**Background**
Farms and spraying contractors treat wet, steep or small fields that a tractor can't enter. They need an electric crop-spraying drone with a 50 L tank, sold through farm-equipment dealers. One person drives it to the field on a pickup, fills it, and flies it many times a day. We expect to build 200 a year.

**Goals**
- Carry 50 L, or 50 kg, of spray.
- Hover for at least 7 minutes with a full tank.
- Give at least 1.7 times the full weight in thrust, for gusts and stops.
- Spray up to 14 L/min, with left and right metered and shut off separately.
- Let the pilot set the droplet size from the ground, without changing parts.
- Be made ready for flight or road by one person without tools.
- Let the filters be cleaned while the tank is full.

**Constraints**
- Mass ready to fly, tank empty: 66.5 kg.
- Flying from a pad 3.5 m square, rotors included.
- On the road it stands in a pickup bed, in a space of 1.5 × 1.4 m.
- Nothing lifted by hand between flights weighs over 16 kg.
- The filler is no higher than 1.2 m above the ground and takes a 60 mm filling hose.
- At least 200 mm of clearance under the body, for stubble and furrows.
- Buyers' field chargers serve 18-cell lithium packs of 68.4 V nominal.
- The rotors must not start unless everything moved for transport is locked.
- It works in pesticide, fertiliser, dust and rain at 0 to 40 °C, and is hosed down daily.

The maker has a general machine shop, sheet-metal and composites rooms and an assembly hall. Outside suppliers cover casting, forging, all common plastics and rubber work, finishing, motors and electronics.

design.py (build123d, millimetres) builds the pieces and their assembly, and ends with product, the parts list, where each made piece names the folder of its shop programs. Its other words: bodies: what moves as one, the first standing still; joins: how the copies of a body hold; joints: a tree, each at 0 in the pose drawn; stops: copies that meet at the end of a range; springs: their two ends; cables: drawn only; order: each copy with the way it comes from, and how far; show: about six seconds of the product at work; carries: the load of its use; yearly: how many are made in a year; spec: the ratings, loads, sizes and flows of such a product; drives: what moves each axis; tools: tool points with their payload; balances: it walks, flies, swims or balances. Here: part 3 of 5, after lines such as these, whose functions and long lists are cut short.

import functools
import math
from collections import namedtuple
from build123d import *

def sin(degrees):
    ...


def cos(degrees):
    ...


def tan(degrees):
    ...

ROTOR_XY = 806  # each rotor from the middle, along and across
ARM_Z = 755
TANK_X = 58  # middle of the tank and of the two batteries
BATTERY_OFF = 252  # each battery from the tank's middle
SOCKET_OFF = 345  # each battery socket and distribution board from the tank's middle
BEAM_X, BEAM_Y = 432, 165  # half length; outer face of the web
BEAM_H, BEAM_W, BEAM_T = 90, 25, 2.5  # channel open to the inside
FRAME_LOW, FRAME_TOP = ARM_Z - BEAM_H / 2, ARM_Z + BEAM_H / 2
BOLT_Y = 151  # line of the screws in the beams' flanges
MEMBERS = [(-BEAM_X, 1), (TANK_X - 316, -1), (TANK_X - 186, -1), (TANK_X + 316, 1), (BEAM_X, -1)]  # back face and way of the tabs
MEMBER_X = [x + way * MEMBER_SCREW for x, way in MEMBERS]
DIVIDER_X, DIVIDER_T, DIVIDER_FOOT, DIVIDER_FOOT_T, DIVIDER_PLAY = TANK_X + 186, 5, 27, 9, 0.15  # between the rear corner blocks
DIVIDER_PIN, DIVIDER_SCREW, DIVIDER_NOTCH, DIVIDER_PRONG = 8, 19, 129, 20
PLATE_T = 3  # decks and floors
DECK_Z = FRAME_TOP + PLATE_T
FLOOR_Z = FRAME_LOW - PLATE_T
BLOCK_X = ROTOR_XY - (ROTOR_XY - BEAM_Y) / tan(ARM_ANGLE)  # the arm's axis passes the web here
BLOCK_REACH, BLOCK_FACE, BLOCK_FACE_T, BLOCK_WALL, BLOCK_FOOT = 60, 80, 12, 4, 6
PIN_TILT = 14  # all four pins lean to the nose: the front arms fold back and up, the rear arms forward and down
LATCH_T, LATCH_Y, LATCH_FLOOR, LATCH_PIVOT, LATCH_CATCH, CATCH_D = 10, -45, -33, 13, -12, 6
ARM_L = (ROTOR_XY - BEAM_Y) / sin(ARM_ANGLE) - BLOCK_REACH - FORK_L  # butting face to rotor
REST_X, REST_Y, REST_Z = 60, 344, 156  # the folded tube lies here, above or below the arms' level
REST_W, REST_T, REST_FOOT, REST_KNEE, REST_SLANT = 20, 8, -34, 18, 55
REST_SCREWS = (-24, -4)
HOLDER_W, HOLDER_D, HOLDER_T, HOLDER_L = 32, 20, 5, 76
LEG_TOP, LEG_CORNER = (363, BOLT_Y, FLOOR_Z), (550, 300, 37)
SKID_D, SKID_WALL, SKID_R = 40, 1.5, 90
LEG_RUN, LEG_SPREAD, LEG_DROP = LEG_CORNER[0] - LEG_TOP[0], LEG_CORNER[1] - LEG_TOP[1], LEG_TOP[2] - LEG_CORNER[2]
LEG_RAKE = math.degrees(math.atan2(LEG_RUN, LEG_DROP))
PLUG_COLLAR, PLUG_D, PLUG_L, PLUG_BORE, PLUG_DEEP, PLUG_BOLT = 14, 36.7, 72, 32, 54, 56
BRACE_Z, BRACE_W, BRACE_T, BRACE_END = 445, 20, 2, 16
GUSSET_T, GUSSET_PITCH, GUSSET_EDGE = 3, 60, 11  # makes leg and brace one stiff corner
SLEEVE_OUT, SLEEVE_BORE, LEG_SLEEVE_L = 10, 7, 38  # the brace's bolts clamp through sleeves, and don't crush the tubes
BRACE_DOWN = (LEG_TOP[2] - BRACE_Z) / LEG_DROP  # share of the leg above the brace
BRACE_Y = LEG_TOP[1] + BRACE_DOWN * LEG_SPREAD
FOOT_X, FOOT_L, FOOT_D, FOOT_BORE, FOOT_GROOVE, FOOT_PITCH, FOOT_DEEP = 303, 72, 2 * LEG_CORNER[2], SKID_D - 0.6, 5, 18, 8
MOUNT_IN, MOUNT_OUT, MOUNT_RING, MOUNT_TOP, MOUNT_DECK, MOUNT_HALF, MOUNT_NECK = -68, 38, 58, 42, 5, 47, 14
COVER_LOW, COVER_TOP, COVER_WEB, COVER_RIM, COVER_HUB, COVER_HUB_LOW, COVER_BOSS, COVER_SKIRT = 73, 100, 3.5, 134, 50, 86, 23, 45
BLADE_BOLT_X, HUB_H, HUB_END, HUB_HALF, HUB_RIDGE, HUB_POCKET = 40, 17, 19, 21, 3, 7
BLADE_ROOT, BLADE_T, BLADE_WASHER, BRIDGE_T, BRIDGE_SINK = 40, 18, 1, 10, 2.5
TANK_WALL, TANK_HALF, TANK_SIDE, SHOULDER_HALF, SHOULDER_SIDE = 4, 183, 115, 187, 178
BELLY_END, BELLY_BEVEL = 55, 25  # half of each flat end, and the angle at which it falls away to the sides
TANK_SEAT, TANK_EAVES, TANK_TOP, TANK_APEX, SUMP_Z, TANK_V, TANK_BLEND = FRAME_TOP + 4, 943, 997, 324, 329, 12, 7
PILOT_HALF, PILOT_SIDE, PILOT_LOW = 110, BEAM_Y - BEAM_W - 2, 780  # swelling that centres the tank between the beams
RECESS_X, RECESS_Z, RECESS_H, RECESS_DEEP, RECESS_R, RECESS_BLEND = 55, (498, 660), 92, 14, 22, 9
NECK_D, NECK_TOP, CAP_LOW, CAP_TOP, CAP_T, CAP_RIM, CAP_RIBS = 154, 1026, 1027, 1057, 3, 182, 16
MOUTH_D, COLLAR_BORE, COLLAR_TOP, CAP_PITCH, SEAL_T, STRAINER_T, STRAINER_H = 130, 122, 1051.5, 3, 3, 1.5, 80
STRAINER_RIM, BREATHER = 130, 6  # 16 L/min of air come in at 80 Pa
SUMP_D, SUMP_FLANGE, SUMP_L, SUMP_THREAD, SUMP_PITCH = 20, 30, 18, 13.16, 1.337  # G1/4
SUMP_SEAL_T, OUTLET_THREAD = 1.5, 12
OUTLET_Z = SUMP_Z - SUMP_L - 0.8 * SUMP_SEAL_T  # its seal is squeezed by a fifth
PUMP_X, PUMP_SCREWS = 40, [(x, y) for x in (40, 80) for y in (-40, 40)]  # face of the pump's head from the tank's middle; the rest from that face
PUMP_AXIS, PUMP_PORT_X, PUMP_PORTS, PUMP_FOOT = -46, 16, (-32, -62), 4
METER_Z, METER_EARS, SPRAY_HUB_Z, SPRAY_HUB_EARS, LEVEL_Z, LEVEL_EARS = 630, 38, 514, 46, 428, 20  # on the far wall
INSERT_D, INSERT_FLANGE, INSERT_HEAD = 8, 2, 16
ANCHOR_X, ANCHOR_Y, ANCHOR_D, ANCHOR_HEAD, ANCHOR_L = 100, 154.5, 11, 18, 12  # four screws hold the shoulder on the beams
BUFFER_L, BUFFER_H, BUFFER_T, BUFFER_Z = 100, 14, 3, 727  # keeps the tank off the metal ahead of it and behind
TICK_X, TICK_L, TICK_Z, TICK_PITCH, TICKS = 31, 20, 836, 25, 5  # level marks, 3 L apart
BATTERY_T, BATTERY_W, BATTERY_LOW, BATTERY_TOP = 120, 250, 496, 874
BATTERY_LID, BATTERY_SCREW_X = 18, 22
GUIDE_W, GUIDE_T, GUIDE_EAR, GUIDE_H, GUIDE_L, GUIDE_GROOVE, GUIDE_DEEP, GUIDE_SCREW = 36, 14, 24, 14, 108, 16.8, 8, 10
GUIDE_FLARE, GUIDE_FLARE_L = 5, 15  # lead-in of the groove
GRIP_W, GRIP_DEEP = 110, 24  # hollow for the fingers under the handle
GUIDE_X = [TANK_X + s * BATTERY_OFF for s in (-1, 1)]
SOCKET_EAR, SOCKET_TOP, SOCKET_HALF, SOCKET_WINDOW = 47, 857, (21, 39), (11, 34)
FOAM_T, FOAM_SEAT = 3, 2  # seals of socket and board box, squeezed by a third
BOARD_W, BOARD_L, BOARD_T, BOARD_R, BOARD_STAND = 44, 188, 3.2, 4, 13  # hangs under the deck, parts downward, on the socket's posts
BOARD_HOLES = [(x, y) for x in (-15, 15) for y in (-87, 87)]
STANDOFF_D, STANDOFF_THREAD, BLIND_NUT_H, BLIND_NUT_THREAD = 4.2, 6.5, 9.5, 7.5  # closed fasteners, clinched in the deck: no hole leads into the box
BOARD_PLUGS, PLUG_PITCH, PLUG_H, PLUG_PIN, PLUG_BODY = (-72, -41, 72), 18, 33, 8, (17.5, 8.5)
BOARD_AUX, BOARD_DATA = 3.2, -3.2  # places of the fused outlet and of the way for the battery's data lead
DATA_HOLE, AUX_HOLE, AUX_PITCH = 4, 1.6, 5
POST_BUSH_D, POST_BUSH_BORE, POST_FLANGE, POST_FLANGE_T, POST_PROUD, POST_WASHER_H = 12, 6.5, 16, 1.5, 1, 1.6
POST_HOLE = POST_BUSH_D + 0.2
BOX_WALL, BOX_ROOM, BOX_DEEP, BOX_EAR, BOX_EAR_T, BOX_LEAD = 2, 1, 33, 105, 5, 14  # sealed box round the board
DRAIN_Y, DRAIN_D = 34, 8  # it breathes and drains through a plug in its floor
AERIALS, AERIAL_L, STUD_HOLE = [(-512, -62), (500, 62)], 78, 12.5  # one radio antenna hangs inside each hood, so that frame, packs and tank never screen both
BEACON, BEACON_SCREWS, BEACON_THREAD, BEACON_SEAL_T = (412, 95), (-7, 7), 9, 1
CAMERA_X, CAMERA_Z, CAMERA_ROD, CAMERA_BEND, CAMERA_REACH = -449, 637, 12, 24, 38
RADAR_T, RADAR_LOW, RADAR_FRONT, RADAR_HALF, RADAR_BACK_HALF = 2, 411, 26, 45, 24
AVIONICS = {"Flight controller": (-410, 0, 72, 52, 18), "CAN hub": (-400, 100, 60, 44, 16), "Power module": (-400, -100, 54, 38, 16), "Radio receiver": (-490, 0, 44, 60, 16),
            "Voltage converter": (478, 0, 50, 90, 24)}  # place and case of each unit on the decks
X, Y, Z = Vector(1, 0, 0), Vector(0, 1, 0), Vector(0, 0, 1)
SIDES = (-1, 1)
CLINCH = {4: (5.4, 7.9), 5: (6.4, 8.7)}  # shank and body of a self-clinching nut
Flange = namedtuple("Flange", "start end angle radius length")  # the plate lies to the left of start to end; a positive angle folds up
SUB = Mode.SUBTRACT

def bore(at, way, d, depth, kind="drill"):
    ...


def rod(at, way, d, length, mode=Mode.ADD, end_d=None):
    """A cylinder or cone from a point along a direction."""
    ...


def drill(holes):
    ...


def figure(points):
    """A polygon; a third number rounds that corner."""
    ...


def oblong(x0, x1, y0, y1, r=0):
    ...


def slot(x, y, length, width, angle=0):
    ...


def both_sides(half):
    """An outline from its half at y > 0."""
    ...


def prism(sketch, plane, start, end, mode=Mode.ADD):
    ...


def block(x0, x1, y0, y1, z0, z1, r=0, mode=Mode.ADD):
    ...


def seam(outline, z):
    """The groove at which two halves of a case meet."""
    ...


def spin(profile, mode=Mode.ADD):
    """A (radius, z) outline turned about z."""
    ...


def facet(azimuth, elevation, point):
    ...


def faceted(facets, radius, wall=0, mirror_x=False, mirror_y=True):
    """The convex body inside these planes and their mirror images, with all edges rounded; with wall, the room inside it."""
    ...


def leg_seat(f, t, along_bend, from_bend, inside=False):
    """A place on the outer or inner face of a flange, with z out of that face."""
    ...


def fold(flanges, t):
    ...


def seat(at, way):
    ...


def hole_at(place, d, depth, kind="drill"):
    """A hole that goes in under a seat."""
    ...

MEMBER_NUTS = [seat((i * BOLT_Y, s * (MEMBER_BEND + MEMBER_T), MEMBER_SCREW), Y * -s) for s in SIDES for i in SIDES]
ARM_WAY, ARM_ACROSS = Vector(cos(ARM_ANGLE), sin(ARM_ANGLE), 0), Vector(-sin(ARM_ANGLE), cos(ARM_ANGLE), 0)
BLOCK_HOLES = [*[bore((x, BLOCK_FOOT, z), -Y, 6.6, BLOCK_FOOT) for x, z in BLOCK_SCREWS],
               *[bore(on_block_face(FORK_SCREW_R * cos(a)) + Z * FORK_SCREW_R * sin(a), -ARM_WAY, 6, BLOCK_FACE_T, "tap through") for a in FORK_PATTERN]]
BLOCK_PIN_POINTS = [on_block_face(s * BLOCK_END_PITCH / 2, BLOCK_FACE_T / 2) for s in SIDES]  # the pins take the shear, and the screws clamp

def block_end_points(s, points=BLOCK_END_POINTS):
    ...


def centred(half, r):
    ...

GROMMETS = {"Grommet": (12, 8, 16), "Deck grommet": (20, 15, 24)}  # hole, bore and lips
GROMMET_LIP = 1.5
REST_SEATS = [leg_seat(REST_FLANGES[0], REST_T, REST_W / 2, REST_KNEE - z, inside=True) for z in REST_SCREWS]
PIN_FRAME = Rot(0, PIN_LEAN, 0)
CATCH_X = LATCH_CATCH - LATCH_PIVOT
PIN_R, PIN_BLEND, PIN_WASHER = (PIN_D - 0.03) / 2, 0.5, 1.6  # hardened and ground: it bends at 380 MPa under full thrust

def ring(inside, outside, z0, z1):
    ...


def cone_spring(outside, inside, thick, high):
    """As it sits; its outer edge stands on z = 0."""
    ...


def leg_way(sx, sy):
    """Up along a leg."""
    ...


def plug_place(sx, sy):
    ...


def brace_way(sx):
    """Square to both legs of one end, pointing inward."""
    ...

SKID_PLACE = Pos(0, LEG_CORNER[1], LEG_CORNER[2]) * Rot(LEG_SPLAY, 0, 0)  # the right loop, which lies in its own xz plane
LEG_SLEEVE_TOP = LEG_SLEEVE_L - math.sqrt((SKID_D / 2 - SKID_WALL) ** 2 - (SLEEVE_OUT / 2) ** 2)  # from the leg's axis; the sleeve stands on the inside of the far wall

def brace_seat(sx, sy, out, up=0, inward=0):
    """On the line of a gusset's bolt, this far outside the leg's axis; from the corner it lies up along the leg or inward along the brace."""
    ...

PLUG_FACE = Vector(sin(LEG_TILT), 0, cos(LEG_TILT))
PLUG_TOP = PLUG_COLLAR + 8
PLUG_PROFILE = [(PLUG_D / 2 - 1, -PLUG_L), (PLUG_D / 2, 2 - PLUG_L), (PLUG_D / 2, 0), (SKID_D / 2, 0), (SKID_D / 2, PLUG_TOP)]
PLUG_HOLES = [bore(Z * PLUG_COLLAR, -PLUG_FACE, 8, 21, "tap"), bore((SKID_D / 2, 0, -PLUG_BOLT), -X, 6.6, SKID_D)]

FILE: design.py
def make_leg_plug():
    """Goes into the leg's tube; its slanted face lies under the frame."""
    with BuildPart() as plug:
        spin([(0, PLUG_DEEP - PLUG_L), (PLUG_BORE / 2, PLUG_DEEP - PLUG_L), (PLUG_BORE / 2, -PLUG_L), *PLUG_PROFILE, (0, PLUG_TOP)])
        split(bisect_by=Plane(Z * PLUG_COLLAR, z_dir=PLUG_FACE), keep=Keep.BOTTOM)
        drill(PLUG_HOLES)
    return plug.part


RADAR_BOLT, RIVET_HOLE, RIVET_HEAD = 13, 7, 1
BRACE_HOLES = [*[bore((BRACE_W / 2, s * y, 0), -X, d, depth) for y in (BRACE_Y, BRACE_Y - GUSSET_PITCH) for d, depth in ((6.6, BRACE_W), (SLEEVE_OUT + 0.2, BRACE_T)) for s in SIDES],
               *[bore((BRACE_W / 2, s * RADAR_BOLT, 0), -X, RIVET_HOLE, BRACE_T) for s in SIDES]]
BRACE_IN = SKID_D / 2 + GUSSET_T  # from the legs' axes to the brace
GUSSET_ANGLE = leg_way(1, 1).get_angle(-Y)
GUSSET_BOLTS = [(0, 0), (GUSSET_PITCH, 0), (GUSSET_PITCH * cos(GUSSET_ANGLE), GUSSET_PITCH * sin(GUSSET_ANGLE))]


def make_brace_gusset():
    """Takes 52 N m in a landing with 0.5 g of drift, which leaves 125 MPa in the beam's flange."""
    with BuildPart() as gusset:
        with BuildSketch():
            Polygon(*GUSSET_BOLTS, align=None)
            offset(amount=GUSSET_EDGE)
        extrude(amount=GUSSET_T)
        drill([bore((*p, 0), Z, 6.6, GUSSET_T) for p in GUSSET_BOLTS])
    return gusset.part


def gusset_place(sx, sy):
    normal = (Y * -sy).cross(leg_way(sx, sy)).normalized()
    return Plane(brace_seat(sx, sy, GUSSET_T / 2 - BRACE_IN).position - normal * GUSSET_T / 2, x_dir=Y * -sy, z_dir=normal).location


def make_leg_sleeve():
    return ring(SLEEVE_BORE, SLEEVE_OUT, 0, LEG_SLEEVE_L)


def make_brace_sleeve():
    return ring(SLEEVE_BORE, SLEEVE_OUT, 0, BRACE_W - BRACE_T)


def make_rivet_nut():
    with BuildPart() as nut:
        spin([(2.8, RIVET_HEAD), (5, RIVET_HEAD), (5, 0), (RIVET_HOLE / 2, 0), (RIVET_HOLE / 2, -11.6), (3.1, -12), (2.5, -12), (2.5, -6.5), (2.8, -6.5)])
    return nut.part


def make_cross_brace():
    with BuildPart() as brace:
        prism(oblong(-BRACE_W / 2, BRACE_W / 2, -BRACE_W / 2, BRACE_W / 2, BRACE_T), Plane.XZ, -BRACE_Y - BRACE_END, BRACE_Y + BRACE_END)
        prism(oblong(BRACE_T - BRACE_W / 2, BRACE_W / 2 - BRACE_T, BRACE_T - BRACE_W / 2, BRACE_W / 2 - BRACE_T), Plane.XZ, -BRACE_Y - BRACE_END, BRACE_Y + BRACE_END, SUB)
        drill(BRACE_HOLES)
    return brace.part


def make_foot_sleeve():
    r, half = FOOT_D / 2, FOOT_L / 2
    with BuildPart() as foot:
        grooves = [p for k in (-1, 0, 1) for p in ((r, k * FOOT_PITCH - FOOT_GROOVE / 2 - 1, 1), (r - FOOT_DEEP, k * FOOT_PITCH - FOOT_GROOVE / 2 + 1), (r - FOOT_DEEP, k * FOOT_PITCH + FOOT_GROOVE / 2 - 1), (r, k * FOOT_PITCH + FOOT_GROOVE / 2 + 1, 1))]
        spin([(FOOT_BORE / 2, -half), (r, -half, 3), *grooves, (r, half, 3), (FOOT_BORE / 2, half)])
    return foot.part


# ================================================================ tank and pumps
SHOULDER = [facet(0, 0, (SHOULDER_HALF, 0, 0)), facet(90, 0, (0, SHOULDER_SIDE, 0)), facet(35, 0, (SHOULDER_HALF, SHOULDER_SIDE - 45, 0)), facet(0, 90, (0, 0, TANK_TOP)), facet(0, -90, (0, 0, TANK_SEAT)),
            facet(90, 35, (0, SHOULDER_SIDE, TANK_EAVES)), facet(0, 33, (SHOULDER_HALF, 0, TANK_EAVES - 12)), facet(35, 30, (SHOULDER_HALF, SHOULDER_SIDE - 45, TANK_EAVES - 12)), facet(0, -28, (SHOULDER_HALF, 0, TANK_SEAT + 30))]
BELLY = [facet(0, 0, (TANK_HALF, 0, 0)), facet(90, 0, (0, TANK_SIDE, 0)), facet(0, 90, (0, 0, TANK_SEAT + 80)), facet(0, TANK_V - 90, (0, 0, TANK_APEX)), facet(0, -90, (0, 0, SUMP_Z)),
         facet(0, -38, (TANK_HALF, 0, 392)), facet(85, -40, (0, TANK_SIDE, 390)), facet(BELLY_BEVEL, 0, (TANK_HALF, BELLY_END, 0))]

PILOT = [facet(90, 0, (0, PILOT_SIDE, 0)), facet(45, 0, (PILOT_HALF, PILOT_SIDE, 0)), facet(0, 0, (PILOT_HALF + 40, 0, 0)), facet(90, -45, (0, PILOT_SIDE, PILOT_LOW)),
         facet(0, -90, (0, 0, PILOT_LOW - 45)), facet(0, 90, (0, 0, TANK_SEAT + 60))]


def recess(z, wall):
    """A stiffening dent with 45 degree flanks, which runs out round the tank's corner."""
    inset = RECESS_DEEP - wall * tan(22.5)
    half = RECESS_H / 2 - inset
    floor_plane = Plane((0, TANK_SIDE - RECESS_DEEP - wall, z), x_dir=X, z_dir=Y)
    with BuildPart() as dent:
        extrude(floor_plane * oblong(RECESS_X + inset, 2 * TANK_HALF, -half, half, RECESS_R - inset), amount=RECESS_DEEP + 10, taper=-45)
        fillet(dent.faces().sort_by(Axis.Y)[0].edges(), 8 + wall)
    return dent.part


@functools.cache
def tank_body(wall=0):
    r, shoulder, plain = NECK_D / 2 - wall, faceted(SHOULDER, 14, wall, mirror_x=True), faceted(BELLY, 20, wall, mirror_x=True)
    pilot = faceted(PILOT, 14, wall, mirror_x=True)
    dents = [copy for z in RECESS_Z for dent in [recess(z, wall)] for copy in (dent, dent.mirror(Plane.XZ), dent.mirror(Plane.YZ), dent.rotate(Axis.Z, 180))]
    with BuildPart() as belly:
        add(plain)
        add(dents, mode=SUB)
        fillet(new_edges(plain, *dents, combined=belly.part), RECESS_BLEND - wall)
    with BuildPart() as lower:
        add([belly.part, pilot])
        fillet(new_edges(belly.part, pilot, combined=lower.part).filter_by(lambda edge: edge.bounding_box().min.Z < TANK_SEAT), 12 + wall)
    with BuildPart() as neck:
        spin([(0, TANK_TOP - 20), (r + 3, TANK_TOP - 20), (r + 3, NECK_TOP - wall, 6 - wall), (0, NECK_TOP - wall)])
    with BuildPart() as body:
        add([lower.part, shoulder, neck.part])
        fillet(new_edges(lower.part, shoulder, neck.part, combined=body.part), TANK_BLEND + wall)
        for k in range(0 if wall else TICKS):
            extrude(Plane.XZ.offset(SHOULDER_SIDE) * slot(TICK_X + TICK_L / 2, TICK_Z + k * TICK_PITCH, TICK_L, 3), amount=0.6, taper=45)
    return body.part


def pump_place(s):
    """x runs outward along the tank's sloping bottom, z into the tank."""
    return Pos(0, 0, TANK_APEX) * Rot(0, 0, 90 - 90 * s) * Rot(0, -TANK_V, 0) * Pos(PUMP_X, 0, 0)


PUMP_INSERTS = [pump_place(s) * seat((*p, 0), -Z) for s in SIDES for p in PUMP_SCREWS]
WALL_INSERTS = [seat((0, TANK_SIDE, z + s * ears), Y) for z, ears in ((METER_Z, METER_EARS), (SPRAY_HUB_Z, SPRAY_HUB_EARS), (LEVEL_Z, LEVEL_EARS)) for s in SIDES]
ANCHORS = [seat((i * ANCHOR_X, j * ANCHOR_Y, TANK_SEAT), -Z) for j in SIDES for i in SIDES]
TANK_HOLES = [*[hole_at(p, ANCHOR_D, TANK_WALL + 0.5) for p in ANCHORS], *[hole_at(p, INSERT_D, TANK_WALL + 0.5) for p in PUMP_INSERTS + WALL_INSERTS], bore((0, 0, SUMP_Z), Z, SUMP_D, TANK_WALL + 0.5),
              bore((0, 0, NECK_TOP), -Z, MOUTH_D, TANK_WALL + 0.5)]


def make_tank():
    """With 50 L its sides give 5 mm and its ends 1 mm, and no stress passes 4.6 MPa."""
    outside, inside = tank_body(), tank_body(TANK_WALL)
    with BuildPart() as tank:
        add(outside)
        add(inside, mode=SUB)
        drill(TANK_HOLES)
    return tank.part


CAP_H = CAP_TOP - CAP_LOW


def make_tank_cap():
    r = NECK_D / 2 + CAP_T
    with BuildPart() as cap:
        spin([(0, CAP_H), (r, CAP_H, 3), (r + 0.8, CAP_T), (CAP_RIM / 2 - 0.1, CAP_T), (CAP_RIM / 2, 0), (NECK_D / 2, 0), (NECK_D / 2, CAP_H - CAP_T), (0, CAP_H - CAP_T)])
        grip = loft([Plane.XY.offset(z) * oblong(r - 1.5, out, -w, w) for z, out, w in ((CAP_T, CAP_RIM / 2 - 0.5, 1.1), (CAP_H - 4, r + 1, 0.8))], mode=Mode.PRIVATE)
        with PolarLocations(0, CAP_RIBS):
            add(grip)
        loft([Plane.XY.offset(z) * oblong(-CAP_RIM / 2 + out, -r + 1, -w, w) for z, out, w in ((CAP_T, 0.3, 1.5), (CAP_H, 0.9, 1))])  # thumb tab
        rod((0, 0, CAP_H), -Z, BREATHER, CAP_T, SUB)
    return cap.part


def make_cap_seal():
    """Bears on the collar, and holds the strainer down by its rim."""
    return ring(COLLAR_BORE, NECK_D, 0, SEAL_T)


COLLAR_H = COLLAR_TOP - NECK_TOP
COLLAR_PROFILE = [(NECK_D / 2 - 2, COLLAR_H), (NECK_D / 2, COLLAR_H - 2), (NECK_D / 2, 0)]
COLLAR_INSIDE = [(STRAINER_RIM / 2 + 0.5, COLLAR_H), (STRAINER_RIM / 2 + 0.5, COLLAR_H - STRAINER_T), (COLLAR_BORE / 2, COLLAR_H - STRAINER_T)]
COLLAR_SPIGOT = [(MOUTH_D / 2 - 0.6, -TANK_WALL), (MOUTH_D / 2 - 0.2, 0.4 - TANK_WALL), (MOUTH_D / 2 - 0.2, 0), (NECK_D / 2, 0)]


def make_neck_collar():
    """Carries the cap's thread, and is spin-welded into the neck"""
    with BuildPart() as collar:
        spin([*COLLAR_INSIDE[::-1], *COLLAR_PROFILE, *COLLAR_SPIGOT[-2::-1], (COLLAR_BORE / 2, -TANK_WALL)])
    return collar.part


def make_strainer():
    r, rim = COLLAR_BORE / 2 - 0.5, STRAINER_RIM / 2
    with BuildPart() as basket:
        spin([(rim, 0), (rim, STRAINER_T), (r - STRAINER_T, STRAINER_T), (r - 9 - STRAINER_T, STRAINER_T - STRAINER_H), (0, STRAINER_T - STRAINER_H), (0, -STRAINER_H), (r - 9, -STRAINER_H), (r, 0)])
        with PolarLocations(0, 8):
            with Locations((r - 4, 0, -STRAINER_H / 2)):
                Box(24, 28, 56, mode=SUB)
    return basket.part


SUMP_PROFILE = [(SUMP_D / 2, -SUMP_L), (SUMP_D / 2, -4), (SUMP_FLANGE / 2, -3), (SUMP_FLANGE / 2, 0)]
SUMP_SPIGOT = [(SUMP_D / 2 - 0.1, TANK_WALL), (SUMP_D / 2 - 0.1, 0), (SUMP_FLANGE / 2, 0)]


def make_sump_boss():
    """Spin-welded under the tank; tapped G1/4."""
    with BuildPart() as boss:
        spin([(SUMP_THREAD / 2, -SUMP_L), *SUMP_PROFILE, *SUMP_SPIGOT[-2::-1], (SUMP_THREAD / 2, TANK_WALL)])
    return boss.part


def make_sump_seal():
    return ring(SUMP_THREAD + 0.1, SUMP_D - 2, 0, SUMP_SEAL_T)


OUTLET_SPLAY, OUTLET_DROP, OUTLET_TAIL, OUTLET_BORE = 25, 20, 30, 9
OUTLET_WAYS = [Vector(s * sin(OUTLET_SPLAY), cos(OUTLET_SPLAY), 0) for s in SIDES]
OUTLET_HEX, OUTLET_HEX_H, SWIVEL_D, SWIVEL_L = 19, 6, 13, 7

SUMP_TEE = Vector(TANK_X, 0, OUTLET_Z - OUTLET_DROP)


def make_sump_outlet():
    """The G1/4 stud of a swivel Y piece. It is tightened on its seal by the hexagon, wherever that comes to point."""
    with BuildPart() as outlet:
        spin([(0, -OUTLET_HEX_H - SWIVEL_L), (SWIVEL_D / 2, -OUTLET_HEX_H - SWIVEL_L), (SWIVEL_D / 2, 0), (SUMP_THREAD / 2, 0), (SUMP_THREAD / 2, OUTLET_THREAD), (0, OUTLET_THREAD)])
        hexagon(OUTLET_HEX, -OUTLET_HEX_H, 0)
        rod((0, 0, OUTLET_THREAD), -Z, OUTLET_BORE, 40, SUB)
    return outlet.part


def make_outlet_swivel():
    """Turns on the stud, so that its two 12 mm hose tails point between the pumps."""
    with BuildPart() as swivel:
        spin([(0, -32), (5, -32), (9, -28), (9, -OUTLET_HEX_H), (0, -OUTLET_HEX_H)])
        for way in OUTLET_WAYS:
            rod(-Z * OUTLET_DROP, way, 10, OUTLET_TAIL)
        for way in OUTLET_WAYS:
            rod(-Z * OUTLET_DROP, way, 7, OUTLET_TAIL, SUB)
        rod((0, 0, -OUTLET_HEX_H), -Z, SWIVEL_D, SWIVEL_L, SUB)
        rod((0, 0, -OUTLET_DROP - 4), Z, OUTLET_BORE, OUTLET_DROP, SUB)
    return swivel.part


FILTER_D, FILTER_L, COCK_D, COCK_L, FILTER_TAIL = 36, 46, 20, 20, 16  # behind each pump
FILTER_END = FILTER_L + COCK_L + FILTER_TAIL


def make_suction_filter():
    """Plugs into the pump's inlet. With the cock shut it is pulled off, and its cup unscrewed, while the tank stays full."""
    r, cock = FILTER_D / 2, FILTER_L + COCK_L
    with BuildPart() as unit:
        spin([(3.5, -5), (6, -5), (6, 0), (r - 3, 0), (r, 3), (r, FILTER_L - 3), (COCK_D / 2, FILTER_L), (COCK_D / 2, cock), (5, cock), (5, FILTER_END), (3.5, FILTER_END),
              (3.5, FILTER_L - 4), (r - 2, FILTER_L - 6), (r - 2, 4), (3.5, 3)])
        rod((COCK_D / 2 - 1, 0, FILTER_L + COCK_L / 2), X, 10, 5)
        block(COCK_D / 2 + 4, COCK_D / 2 + 10, -3, 3, FILTER_L + 3, cock + 6)
    return unit.part


def make_tank_insert():
    """A closed polyethylene boss that is spin-welded to the wall."""
    with BuildPart() as insert:
        spin([(2, INSERT_FLANGE), (INSERT_HEAD / 2, INSERT_FLANGE), (INSERT_HEAD / 2, 0), (INSERT_D / 2 - 0.1, 0), (INSERT_D / 2 - 0.1, -10), (0, -10), (0, -8.5), (2, -8.5)])
    return insert.part


ANCHOR_H = TANK_SEAT - FRAME_TOP


def make_tank_anchor():
    """As the tank's inserts, but for M6; its flange stands on the beam."""
    r = ANCHOR_D / 2 - 0.1
    with BuildPart() as anchor:
        spin([(3, ANCHOR_H), (ANCHOR_HEAD / 2, ANCHOR_H), (ANCHOR_HEAD / 2, 0), (r, 0), (r, -ANCHOR_L - 2), (0, -ANCHOR_L - 2), (0, -ANCHOR_L), (3, -ANCHOR_L)])
    return anchor.part


PUMP_ROTOR = [(0, 42), (20, 42), (20, 48), (7, 54), (4, 54), (4, 76), (14, 76), (14, 110), (4, 110), (4, 120), (0, 120)]  # wobble plate, shaft and magnet


def about_pump(profile, mode=Mode.ADD):
    revolve(Pos(0, 0, PUMP_AXIS) * figure([(x, r) for r, x in profile]), Axis((0, 0, PUMP_AXIS), X), mode=mode)


def make_pump_case():
    """It primes itself, and drives the air in the lines out through the check valves."""
    with BuildPart() as case:
        prism(oblong(-34, 34, -96, -3, 10), Plane.YZ, 0, 36)  # head
        prism(oblong(-32, 32, -86, -3, 14), Plane.YZ, 36, 72)  # wobble plate's housing
        about_pump([(0, 72), (31, 72), (31, 127), (28, 130), (0, 130)])
        prism(oblong(-24, 24, -28, -12, 5), Plane.YZ, 72, 128)  # driver
        block(12, 94, -47, 47, -INSERT_FLANGE - PUMP_FOOT, -INSERT_FLANGE, 5)
        for s in SIDES:
            for z in (-14, PUMP_AXIS, -85):  # the head's screws
                rod((0, s * 26, z), -X, 7, 2)
            for z in PUMP_PORTS:
                rod((PUMP_PORT_X, s * 34, z), Y * s, 17, 6)
                rod((PUMP_PORT_X, s * 40, z), Y * -s, 12, 5, SUB)
        for z in PUMP_PORTS:
            rod((PUMP_PORT_X, 40, z), -Y, 7, 80, SUB)
        about_pump([(0, 10), (23, 10), (23, 22), (0, 22)], SUB)
        about_pump([(0, 41.8), (21, 41.8), (21, 51), (8, 55), (4.1, 55), (4.1, 75.9), (14.5, 75.9), (14.5, 110.1), (4.1, 110.1), (4.1, 121), (0, 121)], SUB)
        rod((46, 0, PUMP_AXIS), -Z, 3, 40, SUB)  # weep hole behind the diaphragm
        drill([bore((*p, 0), -Z, 4.5, INSERT_FLANGE + PUMP_FOOT) for p in PUMP_SCREWS])
    return case.part


def make_port_plug():
    """Shuts a port on the side that has no hoses."""
    with BuildPart() as plug:
        spin([(0, -5), (5.5, -5), (6, -4.5), (6, 0), (7.5, 0), (7.5, 2), (0, 2)])
    return plug.part


def make_pump_rotor():
    with BuildPart() as rotor:
        about_pump(PUMP_ROTOR)
    return rotor.part


WALL_UNIT_T, WALL_EAR = 21, 4
METER_IN, METER_OUT = (-38, 38), (-36, -16, 16, 36)


def wall_unit(half, ears, tails=()):
    """A cased unit with an ear above and below; y points away from the tank's wall."""
    with BuildPart() as unit:
        prism(oblong(-half, half, 8 - ears, ears - 8, 5), Plane.XZ, -WALL_UNIT_T, 0)
        prism(slot(0, 0, 2 * ears + 14, 14, 90), Plane.XZ, -WALL_EAR, 0)
        for x, s, d in tails:
            rod((x, 11, s * (ears - 8)), Z * s, d, 14)
        drill([bore((0, 0, s * ears), Y, 4.5, WALL_EAR) for s in SIDES])
    return unit.part


def make_flow_meter():
    return wall_unit(48, METER_EARS, [*[(x, -1, 10) for x in METER_IN], *[(x, 1, 7) for x in METER_OUT]])


def make_spray_controller():
    return wall_unit(26, SPRAY_HUB_EARS)


def make_level_sensor():
    """Senses the liquid through the wall."""
    return wall_unit(12, LEVEL_EARS)


# ================================================================ batteries and electronics
GUIDE_HOLES = [bore((s * GUIDE_SCREW, BOLT_Y - BEAM_Y + BEAM_W, GUIDE_H), -Z, 5.5, GUIDE_H) for s in SIDES]


def make_battery_guide():
    """Hangs over the inner edge of the side beam; the battery's rib runs in its groove."""
    with BuildPart() as guide:
        block(-GUIDE_W / 2, GUIDE_W / 2, -GUIDE_T, 0, GUIDE_H - GUIDE_L, GUIDE_H)
        block(-GUIDE_W / 2, GUIDE_W / 2, 0, GUIDE_EAR, 0, GUIDE_H)
        half = [(GUIDE_H - GUIDE_L, GUIDE_GROOVE / 2), (GUIDE_H - GUIDE_FLARE_L, GUIDE_GROOVE / 2), (GUIDE_H, GUIDE_GROOVE / 2 + GUIDE_FLARE)]
        prism(figure([(x, z) for z, x in both_sides(half)]), Plane.XZ, GUIDE_T - GUIDE_DEEP, GUIDE_T, SUB)
        drill(GUIDE_HOLES)
    return guide.part


BATTERY_PLUG, CONTACT_T, CONTACT_POST, DATA_HALF = SOCKET_OFF - BATTERY_OFF, 9, 14, (8, 3)
BATTERY_BLADES = (-22, 22)  # minus and plus; battery, socket and board are turned together, so that this holds at both ends


def make_battery():
    """x points away from the tank. Its plug reaches over the outer top edge and drops into the socket."""
    t, w, ledge = BATTERY_T / 2, BATTERY_W / 2, DECK_Z + GUIDE_H
    rib, catch = BEAM_Y - BEAM_W - GUIDE_T + GUIDE_DEEP - 0.4, ledge - GUIDE_L - 0.4
    with BuildPart() as battery:
        block(-t, t, -w, w, BATTERY_LOW, BATTERY_TOP, 12)
        fillet(battery.edges().filter_by(Plane.XY), 4)
        seam(centred((t, w), 12), BATTERY_TOP - BATTERY_LID)
        for s in SIDES:
            prism(figure([(s * (w - 1), BATTERY_LOW + 4), (s * rib, BATTERY_LOW + 14), (s * rib, catch - 12), (s * (rib + 1.2), catch), (s * rib, catch), (s * rib, ledge), (s * (w - 1), ledge)]), Plane.YZ, -8, 8)
            block(-GUIDE_W / 2, GUIDE_W / 2, s * (w - 1), s * (w + 12), ledge, ledge + 12, 2)
            for i in SIDES:
                rod((i * (t - 18), s * (w - 22), BATTERY_LOW), -Z, 24, 6, end_d=16)
                block(i * 34 - 1, i * 34 + 1, s * (w - 1), s * (w + 1), BATTERY_LOW + 10, BATTERY_TOP - BATTERY_LID, mode=SUB)
                rod((i * BATTERY_SCREW_X, s * w, BATTERY_TOP - BATTERY_LID / 2), Y * s, 6, 1.5, end_d=4)  # the lid's screws
            block(s * (t - 16), s * (t - 2), -14, 14, BATTERY_TOP, BATTERY_TOP + 10)
        block(16 - t, t - 16, -GRIP_W / 2, GRIP_W / 2, BATTERY_TOP - GRIP_DEEP, BATTERY_TOP, 10, SUB)
        block(2 - t, t - 2, -14, 14, BATTERY_TOP + 9, BATTERY_TOP + 16, 4)  # handle
        block(t - 8, BATTERY_PLUG + 19, -42, 42, SOCKET_TOP + 0.5, BATTERY_TOP + 12, 6)
        for y in BATTERY_BLADES:
            block(BATTERY_PLUG - 12, BATTERY_PLUG + 12, y - 1.5, y + 1.5, SOCKET_TOP - 18, SOCKET_TOP + 1)
        prism(Pos(BATTERY_PLUG, 0) * centred(DATA_HALF, 1), Plane.XY, SOCKET_TOP - 10, SOCKET_TOP + 1)  # data contacts
    return battery.part


CONTACT_TOP, CONTACT_LOW, SOCKET_SPIGOT = SOCKET_TOP - DECK_Z - 4, 26, PLATE_T + 3


def contact(y=0, mode=Mode.ADD):
    block(-13, 13, y - CONTACT_T / 2, y + CONTACT_T / 2, CONTACT_LOW, CONTACT_TOP, mode=mode)
    rod((0, y, CONTACT_LOW), -Z, CONTACT_POST, CONTACT_LOW + PLATE_T + BOARD_STAND - POST_PROUD, mode)


def make_battery_socket():
    """Moulded tight round its contacts; what runs into the slots drains out at the side, above the deck."""
    high = SOCKET_TOP - DECK_Z
    with BuildPart() as socket:
        prism(slot(0, 0, 2 * SOCKET_EAR + 14, 14, 90), Plane.XY, 0, 4)
        prism(centred([half + 0.5 for half in SOCKET_HALF], 4), Plane.XY, 0, FOAM_SEAT, SUB)
        prism(centred(SOCKET_HALF, 4), Plane.XY, FOAM_SEAT, high)
        prism(centred([half - 0.5 for half in SOCKET_WINDOW], 8), Plane.XY, -SOCKET_SPIGOT, FOAM_SEAT)
        prism(centred([half + 0.2 for half in DATA_HALF], 1), Plane.XY, high - 11, high, SUB)
        for y in BATTERY_BLADES:
            block(-13, 13, y - 2, y + 2, CONTACT_TOP, high, mode=SUB)
            contact(y, SUB)
        drill([*[bore((0, s * SOCKET_EAR, 0), Z, 4.5, 4) for s in SIDES], *[bore((0, y, z), -X, 3, SOCKET_HALF[0]) for y, z in ((0, high - 10), *[(y, CONTACT_TOP - 15) for y in BATTERY_BLADES])]])
    return socket.part


POST_THREAD = bore((0, 0, POST_PROUD - PLATE_T - BOARD_STAND), Z, 6, 14, "flat")


def make_socket_contact():
    """A copper fork for one of the battery's blades; the board's bush is screwed to its post."""
    with BuildPart() as fork:
        contact()
        block(-13, 13, -1.5, 1.5, CONTACT_TOP - 16, CONTACT_TOP, mode=SUB)
        drill([POST_THREAD])
    return fork.part


POST_BUSH_PROFILE = [(POST_BUSH_D / 2 - 0.2, -POST_PROUD), (POST_BUSH_D / 2, 0.2 - POST_PROUD), (POST_BUSH_D / 2, BOARD_T), (POST_FLANGE / 2, BOARD_T), (POST_FLANGE / 2, BOARD_T + POST_FLANGE_T)]


def make_post_bush():
    """Soldered through the board and proud of both faces, so that the post screw clamps metal only."""
    with BuildPart() as bush:
        spin([(POST_BUSH_BORE / 2, -POST_PROUD), *POST_BUSH_PROFILE, (POST_BUSH_BORE / 2, BOARD_T + POST_FLANGE_T)])
    return bush.part


def make_post_washer():
    return cone_spring(14, 6.4, 1.5, POST_WASHER_H)


def foam_frame(outside, inside, r_out, r_in):
    with BuildPart() as seal:
        prism(centred(outside, r_out), Plane.XY, 0, FOAM_T)
        prism(centred(inside, r_in), Plane.XY, 0, FOAM_T, SUB)
    return seal.part


def make_socket_seal():
    return foam_frame(SOCKET_HALF, SOCKET_WINDOW, 4, 8)


BOX_HALF = (BOARD_W / 2 + BOX_ROOM + BOX_WALL, BOARD_L / 2 + BOX_ROOM + BOX_WALL)
BOX_GATE = (BOX_HALF[0] - 1, 0, FOAM_SEAT + 1)


def make_box_seal():
    return foam_frame((BOX_HALF[0] + 1, BOX_HALF[1] + 3), (BOX_HALF[0] - 5.5, BOX_HALF[1] - 5.5), 6, 1)


def box_body(wall=0):
    with BuildPart() as body:
        extrude(Plane.XY.offset(FOAM_SEAT) * centred([half - wall for half in BOX_HALF], BOARD_R + BOX_WALL - wall), amount=BOX_DEEP - FOAM_SEAT - wall, taper=1)
        fillet(body.edges().group_by(Axis.Z)[-1], 3 - wall)
    return body.part


def make_board_box():
    """z points down from the deck. Its floor bears on the seals of the three power sockets."""
    outside, inside = box_body(), box_body(BOX_WALL)
    with BuildPart() as box:
        add(outside)
        prism(slot(0, 0, 2 * BOX_EAR + 12, 12, 90), Plane.XY, FOAM_SEAT, BOX_EAR_T)
        for s in SIDES:
            rod((0, s * BOX_EAR, 0), Z, 8.5, FOAM_SEAT)
        add(inside, mode=SUB)
        for y in BOARD_PLUGS:
            prism(Pos(0, y) * centred([half + 0.5 for half in PLUG_BODY], 1), Plane.XY, BOX_DEEP - BOX_WALL, BOX_DEEP, SUB)
        drill([*[bore((0, y, BOX_DEEP), -Z, d, BOX_WALL) for y, d in ((0, BOX_LEAD), (DRAIN_Y, DRAIN_D))], *[bore((0, s * BOX_EAR, 0), Z, 4.5, BOX_EAR_T) for s in SIDES]])
    return box.part


def make_lead_seal():
    r = BOX_LEAD / 2
    with BuildPart() as seal:
        spin([(0, -5), (r - 0.5, -5), (r + 0.6, -3), (r + 0.6, 0), (r + 2, 0), (r + 2, 2), (0, 2)])
        drill([bore((x, 0, 2), -Z, d, 7) for x, d in ((BOARD_AUX, 5), (BOARD_DATA, 3))])
    return seal.part


def make_drain_plug():
    """Lets water out and air in."""
    r = DRAIN_D / 2
    with BuildPart() as plug:
        spin([(1, -BOX_WALL), (r - 0.3, -BOX_WALL), (r + 0.4, 0.7 - BOX_WALL), (r + 0.4, 0), (r + 2, 0), (r + 2, 3), (1, 3)])
    return plug.part


def make_distribution_board():
    with BuildPart() as board:
        block(-BOARD_W / 2, BOARD_W / 2, -BOARD_L / 2, BOARD_L / 2, 0, BOARD_T, BOARD_R)
        drill([*[bore((*p, 0), Z, 3.2, BOARD_T) for p in BOARD_HOLES], *[bore((s * PLUG_PITCH / 2, y, 0), Z, PLUG_PIN, BOARD_T) for s in SIDES for y in BOARD_PLUGS],
               *[bore((0, y, 0), Z, POST_HOLE, BOARD_T) for y in BATTERY_BLADES], bore((BOARD_DATA, 0, 0), Z, DATA_HOLE, BOARD_T), *[bore((BOARD_AUX, s * AUX_PITCH / 2, 0), Z, AUX_HOLE, BOARD_T) for s in SIDES]])
    return board.part


def make_board_standoff():
    with BuildPart() as standoff:
        rod((0, 0, -PLATE_T), Z, STANDOFF_D, PLATE_T + BOARD_STAND)
        rod((0, 0, BOARD_STAND), -Z, 3, STANDOFF_THREAD, SUB)
    return standoff.part


def make_socket_nut():
    shank, body = CLINCH[4]
    with BuildPart() as nut:
        spin([(2, -0.9), (shank / 2, -0.9), (shank / 2, 0), (body / 2, 0), (body / 2, 2), (3, 2), (3, BLIND_NUT_H), (0, BLIND_NUT_H), (0, BLIND_NUT_THREAD), (2, BLIND_NUT_THREAD)])
    return nut.part


def make_power_plug():
    """The slanted end keys it, and plus lies at +x."""
    x, y = PLUG_BODY
    with BuildPart() as plug:
        prism(centred((x + 2.5, y + 2), 2), Plane.XY, 0, BOX_DEEP - BOX_WALL - BOARD_STAND - BOARD_T)
        prism(figure(both_sides([(-x, y - 4), (4 - x, y), (x, y, 1)])), Plane.XY, 0, PLUG_H)
        for s in SIDES:
            rod((s * PLUG_PITCH / 2, 0, 0), -Z, PLUG_PIN - 0.3, BOARD_T + 1.5)
    return plug.part


def cased(name):
    _, _, length, width, height = AVIONICS[name]
    with BuildPart() as unit:
        block(-length / 2, length / 2, -width / 2, width / 2, 0, height, 4)
        chamfer(unit.edges().group_by(Axis.Z)[-1], 1.5)
        for k in range(-2, 3):
            block(8 - length / 2, length / 2 - 8, k * width / 8 - 1, k * width / 8 + 1, height - 1, height, mode=SUB)
    return unit.part


def make_flight_controller():
    return cased("Flight controller")


def make_can_hub():
    return cased("CAN hub")


def make_power_module():
    return cased("Power module")


def make_radio_receiver():
    return cased("Radio receiver")


def make_voltage_converter():
    return cased("Voltage converter")


def make_rtk_antenna():
    with BuildPart() as antenna:
        spin([(0, -12), (6, -12), (6, 0), (15, 0), (15, 16), (13, 20), (12.5, 103, 4), (0, 103)])
    return antenna.part


def make_radio_antenna():
    with BuildPart() as antenna:
        spin([(0, -12), (6, -12), (6, 0), (9, 0), (9, 14), (6.5, 18), (5, AERIAL_L, 3), (0, AERIAL_L)])
    return antenna.part


def make_beacon():
    with BuildPart() as beacon:
        spin([(0, 0), (13, 0), (12, 34, 4), (0, 34)])
        drill([bore((x, 0, 0), Z, 4, BEACON_THREAD, "flat") for x in BEACON_SCREWS])
    return beacon.part


def make_beacon_seal():
    return ring(20, 26, 0, BEACON_SEAL_T)


CAMERA_DROP = FLOOR_Z - PIN_WASHER - CAMERA_Z
CAMERA_PATH = [Vector(0, 0, 0), Vector(0, 0, -CAMERA_DROP), Vector(-CAMERA_REACH, 0, -CAMERA_DROP)]
CAMERA_ROD_HOLES = [bore(CAMERA_PATH[0], -Z, 6, 14, "tap"), bore(CAMERA_PATH[-1], X, 5, 9, "tap")]


def make_camera_stay():
    with BuildPart() as stay:
        with BuildLine() as path:
            FilletPolyline(*CAMERA_PATH, radius=CAMERA_BEND)
        with BuildSketch():
            Circle(CAMERA_ROD / 2)
        sweep(path=path.line)
        drill(CAMERA_ROD_HOLES)
    return stay.part


def make_camera():
    """Looks along z, from a stud at its back; a lamp lies either side of the lens."""
    with BuildPart() as camera:
        block(-27, 27, -36, 36, 4, 20, 14)
        fillet(camera.edges().filter_by(Plane.XY), 4)
        spin([(0, -7), (2.5, -7), (2.5, 0), (9, 0), (12, 5), (12, 20), (10, 31), (7, 31), (7, 30), (0, 30)])
        for s in SIDES:
            rod((0, s * 23, 20), Z, 16, 3)
    return camera.part


BRACE_MIDDLE = Vector(-LEG_TOP[0] - BRACE_DOWN * LEG_RUN, 0, BRACE_Z) + brace_way(-1) * (BRACE_IN + BRACE_W / 2)
RADAR_AXIS = Vector(0, 0, RADAR_LOW + 2 * RADAR_T)
RADAR_BACK, RADAR_NOSE = [(brace_way(-1).dot(BRACE_MIDDLE - RADAR_AXIS) + off) / cos(LEG_RAKE) for off in (BRACE_W / 2 + RIVET_HEAD - RADAR_T, -BRACE_IN - BRACE_W / 2 - RADAR_FRONT + 2 * RADAR_T)]
RADAR_RISE = (BRACE_MIDDLE - RADAR_AXIS - X * RADAR_BACK).dot(Vector(sin(LEG_RAKE), 0, cos(LEG_RAKE)))
RADAR_FLANGES = [Flange((RADAR_BACK, -RADAR_BACK_HALF), (RADAR_BACK, RADAR_BACK_HALF), 90 - LEG_RAKE, RADAR_T, RADAR_RISE + 10), Flange((RADAR_NOSE, RADAR_HALF), (RADAR_NOSE, -RADAR_HALF), 90 + LEG_RAKE, RADAR_T, 26)]
RADAR_BOLTS = [leg_seat(RADAR_FLANGES[0], RADAR_T, RADAR_BACK_HALF + s * RADAR_BOLT, RADAR_RISE) for s in SIDES]
RADAR_SCREWS = [leg_seat(RADAR_FLANGES[1], RADAR_T, RADAR_HALF + s * 35, 14, inside=True) for s in SIDES]
ALTIMETER_X = -414
ALTIMETER_SCREWS = [Pos(ALTIMETER_X - 4, s * 22, RADAR_T) for s in SIDES]


def make_radar_bracket():
    with BuildPart() as bracket:
        prism(figure(both_sides([(RADAR_NOSE, RADAR_HALF), (RADAR_NOSE + 12, RADAR_HALF), (RADAR_BACK - 4, RADAR_BACK_HALF + 6), (RADAR_BACK, RADAR_BACK_HALF)])), Plane.XY, 0, RADAR_T)
        fold(RADAR_FLANGES, RADAR_T)
        drill([*[hole_at(p, 5.5, RADAR_T) for p in RADAR_BOLTS], *[hole_at(p, 4.5, RADAR_T) for p in RADAR_SCREWS + ALTIMETER_SCREWS]])
    return bracket.part


def make_obstacle_radar():
    with BuildPart() as radar:
        block(-26, 26, -44, 44, 0, 12, 6)
        loft([Plane.XY.offset(z) * oblong(-h, h, -w, w, 6) for z, h, w in ((12, 26, 44), (24, 39, 54))])
        block(-39, 39, -54, 54, 24, 28, 6)
        drill([bore((0, s * 35, 0), Z, 4, 8, "flat") for s in SIDES])
    return radar.part


def make_height_radar():
    with BuildPart() as radar:
        block(-20, 20, -32, 32, -32, 0, 5)
        drill([bore((-4, s * 22, 0), -Z, 4, 8, "flat") for s in SIDES])
    return radar.part


def grommet(name):
    r, inside, flange = [d / 2 for d in GROMMETS[name]]
    with BuildPart() as part:
        spin([(inside, GROMMET_LIP), (flange, GROMMET_LIP), (flange, 0), (r, 0), (r, -PLATE_T), (flange, -PLATE_T), (flange, -PLATE_T - GROMMET_LIP), (inside, -PLATE_T - GROMMET_LIP)])
    return part.part


def make_grommet():
    return grommet("Grommet")


def make_deck_grommet():
    return grommet("Deck grommet")


SADDLE_BORE, SADDLE_BASE, SADDLE_T, SADDLE_X, SADDLE_Z = 22, 3, 1.3, (-110, 190), (745, 770)
SADDLE_OFF = SADDLE_BASE + SADDLE_T + SADDLE_BORE / 2


def make_cable_saddle():
    """Sticks on the inside of a beam's web; the loom runs along x"""
    with BuildPart() as saddle:
        block(-8, 8, -8, 8, 0, SADDLE_BASE + 1, 2)
        rod((-2.4, 0, SADDLE_OFF), X, SADDLE_BORE + 2 * SADDLE_T, 4.8)
        rod((-2.4, 0, SADDLE_OFF), X, SADDLE_BORE, 4.8, SUB)
    return saddle.part


def make_tank_pad():
    with BuildPart() as pad:
        block(ANCHOR_HEAD / 2 + 2 - ANCHOR_X, ANCHOR_X - ANCHOR_HEAD / 2 - 2, PILOT_SIDE + TANK_BLEND, BEAM_Y - 1, 0, ANCHOR_H, 3)
    return pad.part


def make_tank_buffer():
    with BuildPart() as buffer:
        prism(centred((BUFFER_L / 2, BUFFER_H / 2), 3), Plane.XY, 0, BUFFER_T)
    return buffer.part


# ================================================================ standard parts
def hexagon(flats, z0, z1, mode=Mode.ADD):
    with BuildSketch() as sketch:
        RegularPolygon(flats / 2, 6, major_radius=False)
    prism(sketch.sketch, Plane.XY, z0, z1, mode)


@functools.cache
def standard(name):
    """A fastener by its designation."""
    family, size = name.split()
    d, *length = [float(v) for v in size.strip("M").split("x")]
    r, tip, long = d / 2, min(0.6, 0.12 * d), length[0] if length else 0
    shank = [(0, -long), (r - tip, -long), (r, tip - long), (r, 0)]
    with BuildPart() as part:
        if family == "ISO4762":
            head, key = {3: (5.5, 2.5), 4: (7, 3), 5: (8.5, 4), 6: (10, 5), 8: (13, 6)}[d]
            spin([*shank, (head / 2, 0), (head / 2, 0.9 * d), (0.45 * head, d), (0, d)])
            hexagon(key, 0.45 * d, d, SUB)
        elif family == "ISO7380":
            head, key = {3: (5.7, 2), 4: (7.6, 2.5), 5: (9.5, 3), 6: (10.5, 4), 8: (14, 5)}[d]
            spin([*shank, (head / 2, 0), (head / 2, 0.08 * d), (0.42 * head, 0.3 * d), (0.25 * head, 0.55 * d), (0, 0.55 * d)])
            hexagon(key, 0.2 * d, d, SUB)
        elif family == "ISO4026":
            spin([*shank, (0, 0)])
            hexagon(r, -0.45 * d, 0, SUB)
        elif family == "ISO2338":
            spin([(0, 0), (r - tip, 0), (r, tip), (r, long - tip), (r - tip, long), (0, long)])
        elif family in ("ISO10511", "ISO4035"):
            flats, high, crown = {4: (7, 3.2, 5), 5: (8, 4.7, 6.2), 6: (10, 5.2, 7), 8: (13, 6.8, 9.2), 12: (18, 6, 6)}[d]
            hexagon(flats, 0, high)
            rod((0, 0, 0), Z, 0.94 * flats, crown)
            rod((0, 0, 0), Z, d, crown, SUB)
        elif family == "ISO7089":
            spin([(r + 0.2, 0), (d, 0), (d, PIN_WASHER), (r + 0.2, PIN_WASHER)])
        elif family == "CLINCH":
            spin([(r, -0.9), (CLINCH[d][0] / 2, -0.9), (CLINCH[d][0] / 2, 0), (CLINCH[d][1] / 2, 0), (CLINCH[d][1] / 2, 2), (r, 2)])
    return part.part


# ================================================================ where each copy goes
Arm = namedtuple("Arm", "name sx sy frame hinge hand side spin")  # frame: at the rotor; hinge: at the butting face; spin: 1 for counter-clockwise
PIN_AXIS = Vector(-sin(PIN_TILT), 0, cos(PIN_TILT))


def arm_at(sx, sy):
    out, side = Vector(sx * ARM_WAY.X, sy * ARM_WAY.Y, 0), "left" if sy < 0 else "right"
    rotor = Vector(sx * ROTOR_XY, sy * ROTOR_XY, ARM_Z)
    hinge = Plane(rotor - out * ARM_L, x_dir=out, z_dir=out.cross((PIN_AXIS * -sx).cross(out)))
    return Arm(f"{'front' if sx < 0 else 'rear'} {side}", sx, sy, Plane(rotor, x_dir=out, z_dir=Z).location, hinge.location, -sy, side, -sx * sy)


ARMS = [arm_at(sx, sy) for sy in SIDES for sx in SIDES]
COPIES = {}  # piece: body, station and place of each copy
FLIP = Rot(180, 0, 0)


def place(piece, places, body="frame", station=None):
    COPIES.setdefault(piece, []).extend((body, station, p) for p in places)


def names(piece, station=None):
    return [f"{piece}-{k + 1}" for k, (_, where, _) in enumerate(COPIES[piece]) if station in (None, where)]


def one(piece, station=None):
    return names(piece, station)[0]


def copies(piece, shape=None):
    shape = shape or standard(FASTENERS[piece])
    return [p * shape for _, _, p in COPIES[piece]]


def heads(frame, holes):
    return [frame * seat(h.at, -h.way) for h in holes]


def behind(places, grip):
    """Where the nuts of these screws sit."""
    return [p * Pos(0, 0, -grip) * FLIP for p in places]


def quarter(sx, sy):
    """Turns a piece that is drawn for +x, +y to another corner."""
    return {(1, 1): Rot(0, 0, 0), (1, -1): FLIP, (-1, 1): Rot(0, 180, 0), (-1, -1): Rot(0, 0, 180)}[sx, sy]


def handed(arm, at, way):
    return arm.hinge * seat((at.X, arm.hand * at.Y, at.Z), (way.X, arm.hand * way.Y, way.Z))


def latch_place(arm):
    return arm.hinge * PIN_FRAME * Pos(LATCH_PIVOT, arm.hand * LATCH_Y, 0) * Rot(90 - 90 * arm.hand, 0, 0)


def lever_place(arm):
    return latch_place(arm) * Pos(CATCH_X, 0, 0)


def motor_place(arm):
    return arm.frame * Pos(0, 0, MOUNT_TOP) * Rot(0, 0, 90)


def blade_place(arm, k):
    return motor_place(arm) * Rot(0, 0, 180 * k) * Pos(BLADE_BOLT_X, 0, COVER_TOP + HUB_H + BLADE_WASHER)


def nozzle_place(arm, z):
    return Pos(arm.sx * ROTOR_XY, arm.sy * ROTOR_XY, ARM_Z + z)


def blade_name(arm):
    return "Blade ccw" if arm.spin > 0 else "Blade cw"


for sy, side in ((1, "right"), (-1, "left")):
    place(f"Side beam {side}", [Pos(0, sy * BEAM_Y, ARM_Z)])
    place("Beam nut", [seat((x + i * GUIDE_SCREW, sy * BOLT_Y, FRAME_TOP - BEAM_T), -Z) for x in GUIDE_X for i in SIDES], station=side)
    place("Tank pad", [Pos(TANK_X, 0, FRAME_TOP) * quarter(sy, sy)], station=side)
    place("Skid loop", [quarter(sy, sy) * SKID_PLACE], station=side)
    place("Foot sleeve", [seat((sx * FOOT_X, sy * LEG_CORNER[1], LEG_CORNER[2]), X) for sx in SIDES], station=side)
    place("Cable saddle", [Plane((x, sy * (BEAM_Y - BEAM_T), z), x_dir=X, z_dir=Y * -sy).location for x in SADDLE_X for z in SADDLE_Z], station=side)
    for sx in SIDES:
        plug = plug_place(sx, sy)
        bolt = [plug * seat((SKID_D / 2, 0, -PLUG_BOLT), X)]
        place("Leg plug", [plug], station=side)
        place("Plug bolt", bolt, station=side)
        place("Plug nut", behind(bolt, SKID_D), station=side)
        place("Leg washer", [Pos(sx * LEG_TOP[0], sy * BOLT_Y, FRAME_LOW + BEAM_T)], station=side)
        place("Leg screw", [Pos(sx * LEG_TOP[0], sy * BOLT_Y, FRAME_LOW + BEAM_T + PIN_WASHER)], station=side)
        place("Brace gusset", [gusset_place(sx, sy)], station=(sx, sy))
        place("Leg sleeve", [brace_seat(sx, sy, LEG_SLEEVE_TOP - LEG_SLEEVE_L, up) for up in (0, GUSSET_PITCH)])
        place("Brace sleeve", [brace_seat(sx, sy, -BRACE_IN - BRACE_T, 0, inward) * FLIP for inward in (0, GUSSET_PITCH)])
        place("Brace bolt", [brace_seat(sx, sy, LEG_SLEEVE_TOP)])
        place("Gusset leg bolt", [brace_seat(sx, sy, LEG_SLEEVE_TOP, GUSSET_PITCH)])
        place("Gusset brace bolt", [brace_seat(sx, sy, -SKID_D / 2, 0, GUSSET_PITCH)])
        place("Gusset nut", [brace_seat(sx, sy, -BRACE_IN, GUSSET_PITCH) * FLIP])
        place("Brace nut", [brace_seat(sx, sy, -BRACE_IN - BRACE_W, 0, inward) * FLIP for inward in (0, GUSSET_PITCH)])
        place("Anchor screw", [Pos(TANK_X + sx * ANCHOR_X, sy * ANCHOR_Y, FRAME_TOP - BEAM_T) * FLIP])
        corner = Pos(sx * BLOCK_X, sy * BEAM_Y, ARM_Z) * quarter(sx, sy)
        screws = heads(corner, BLOCK_HOLES[:4])
        place("Corner block", [corner], station=side)
        place("Block screw", screws, station=side)
        place("Block nut", behind(screws, BLOCK_FOOT + BEAM_T), station=side)
        rest = Pos(sx * REST_X, sy * BEAM_Y, ARM_Z) * quarter(sx * sy, sy) if sy > 0 else Pos(sx * REST_X, sy * BEAM_Y, ARM_Z) * quarter(-sx, sy)
        screws = [rest * Plane((0, HOLDER_T + REST_T, z), x_dir=-Z, z_dir=Y).location for z in REST_SCREWS]
        place("Rest holder", [rest], station=side)
        place("Rest strut", [screws[0] * REST_SEATS[0].inverse()], station=side)
        place("Rest clip", [rest * Plane((0, REST_Y - BEAM_Y, REST_Z), x_dir=Y, z_dir=X).location], station=(-sx, sy))
        place("Rest screw", screws, station=side)
        place("Rest nut", behind(screws, REST_T + HOLDER_T + BEAM_T), station=side)

for k, (x, way) in enumerate(MEMBERS):
    member = Plane((x, 0, ARM_Z), x_dir=Y * way, z_dir=X * way).location
    place("Cross member", [member], station=k)
    place("Member nut", [member * p for p in MEMBER_NUTS], station=k)
    place("Frame screw", [Pos(MEMBER_X[k], j * BOLT_Y, DECK_Z) for j in SIDES], station="top")
    place("Frame screw", [Pos(MEMBER_X[k], j * BOLT_Y, FLOOR_Z) * FLIP for j in SIDES], station="bottom")

place("Bay divider", [Plane((DIVIDER_X, 0, ARM_Z), x_dir=Y, z_dir=X).location])
for side, face in (("top", lambda *p: Pos(*p, DECK_Z)), ("bottom", lambda *p: Pos(*p, FLOOR_Z) * FLIP)):
    place("Divider screw", [face(DIVIDER_X + DIVIDER_SCREW, j * BOLT_Y) for j in SIDES], station=side)
    place("Divider pin", [face(DIVIDER_X + DIVIDER_PIN, j * BOLT_Y) for j in SIDES], station=side)
    place("Block pin", [face(*p) for s in SIDES for p in block_end_points(s, BLOCK_PIN_POINTS)], station=side)

BOARDS = {}
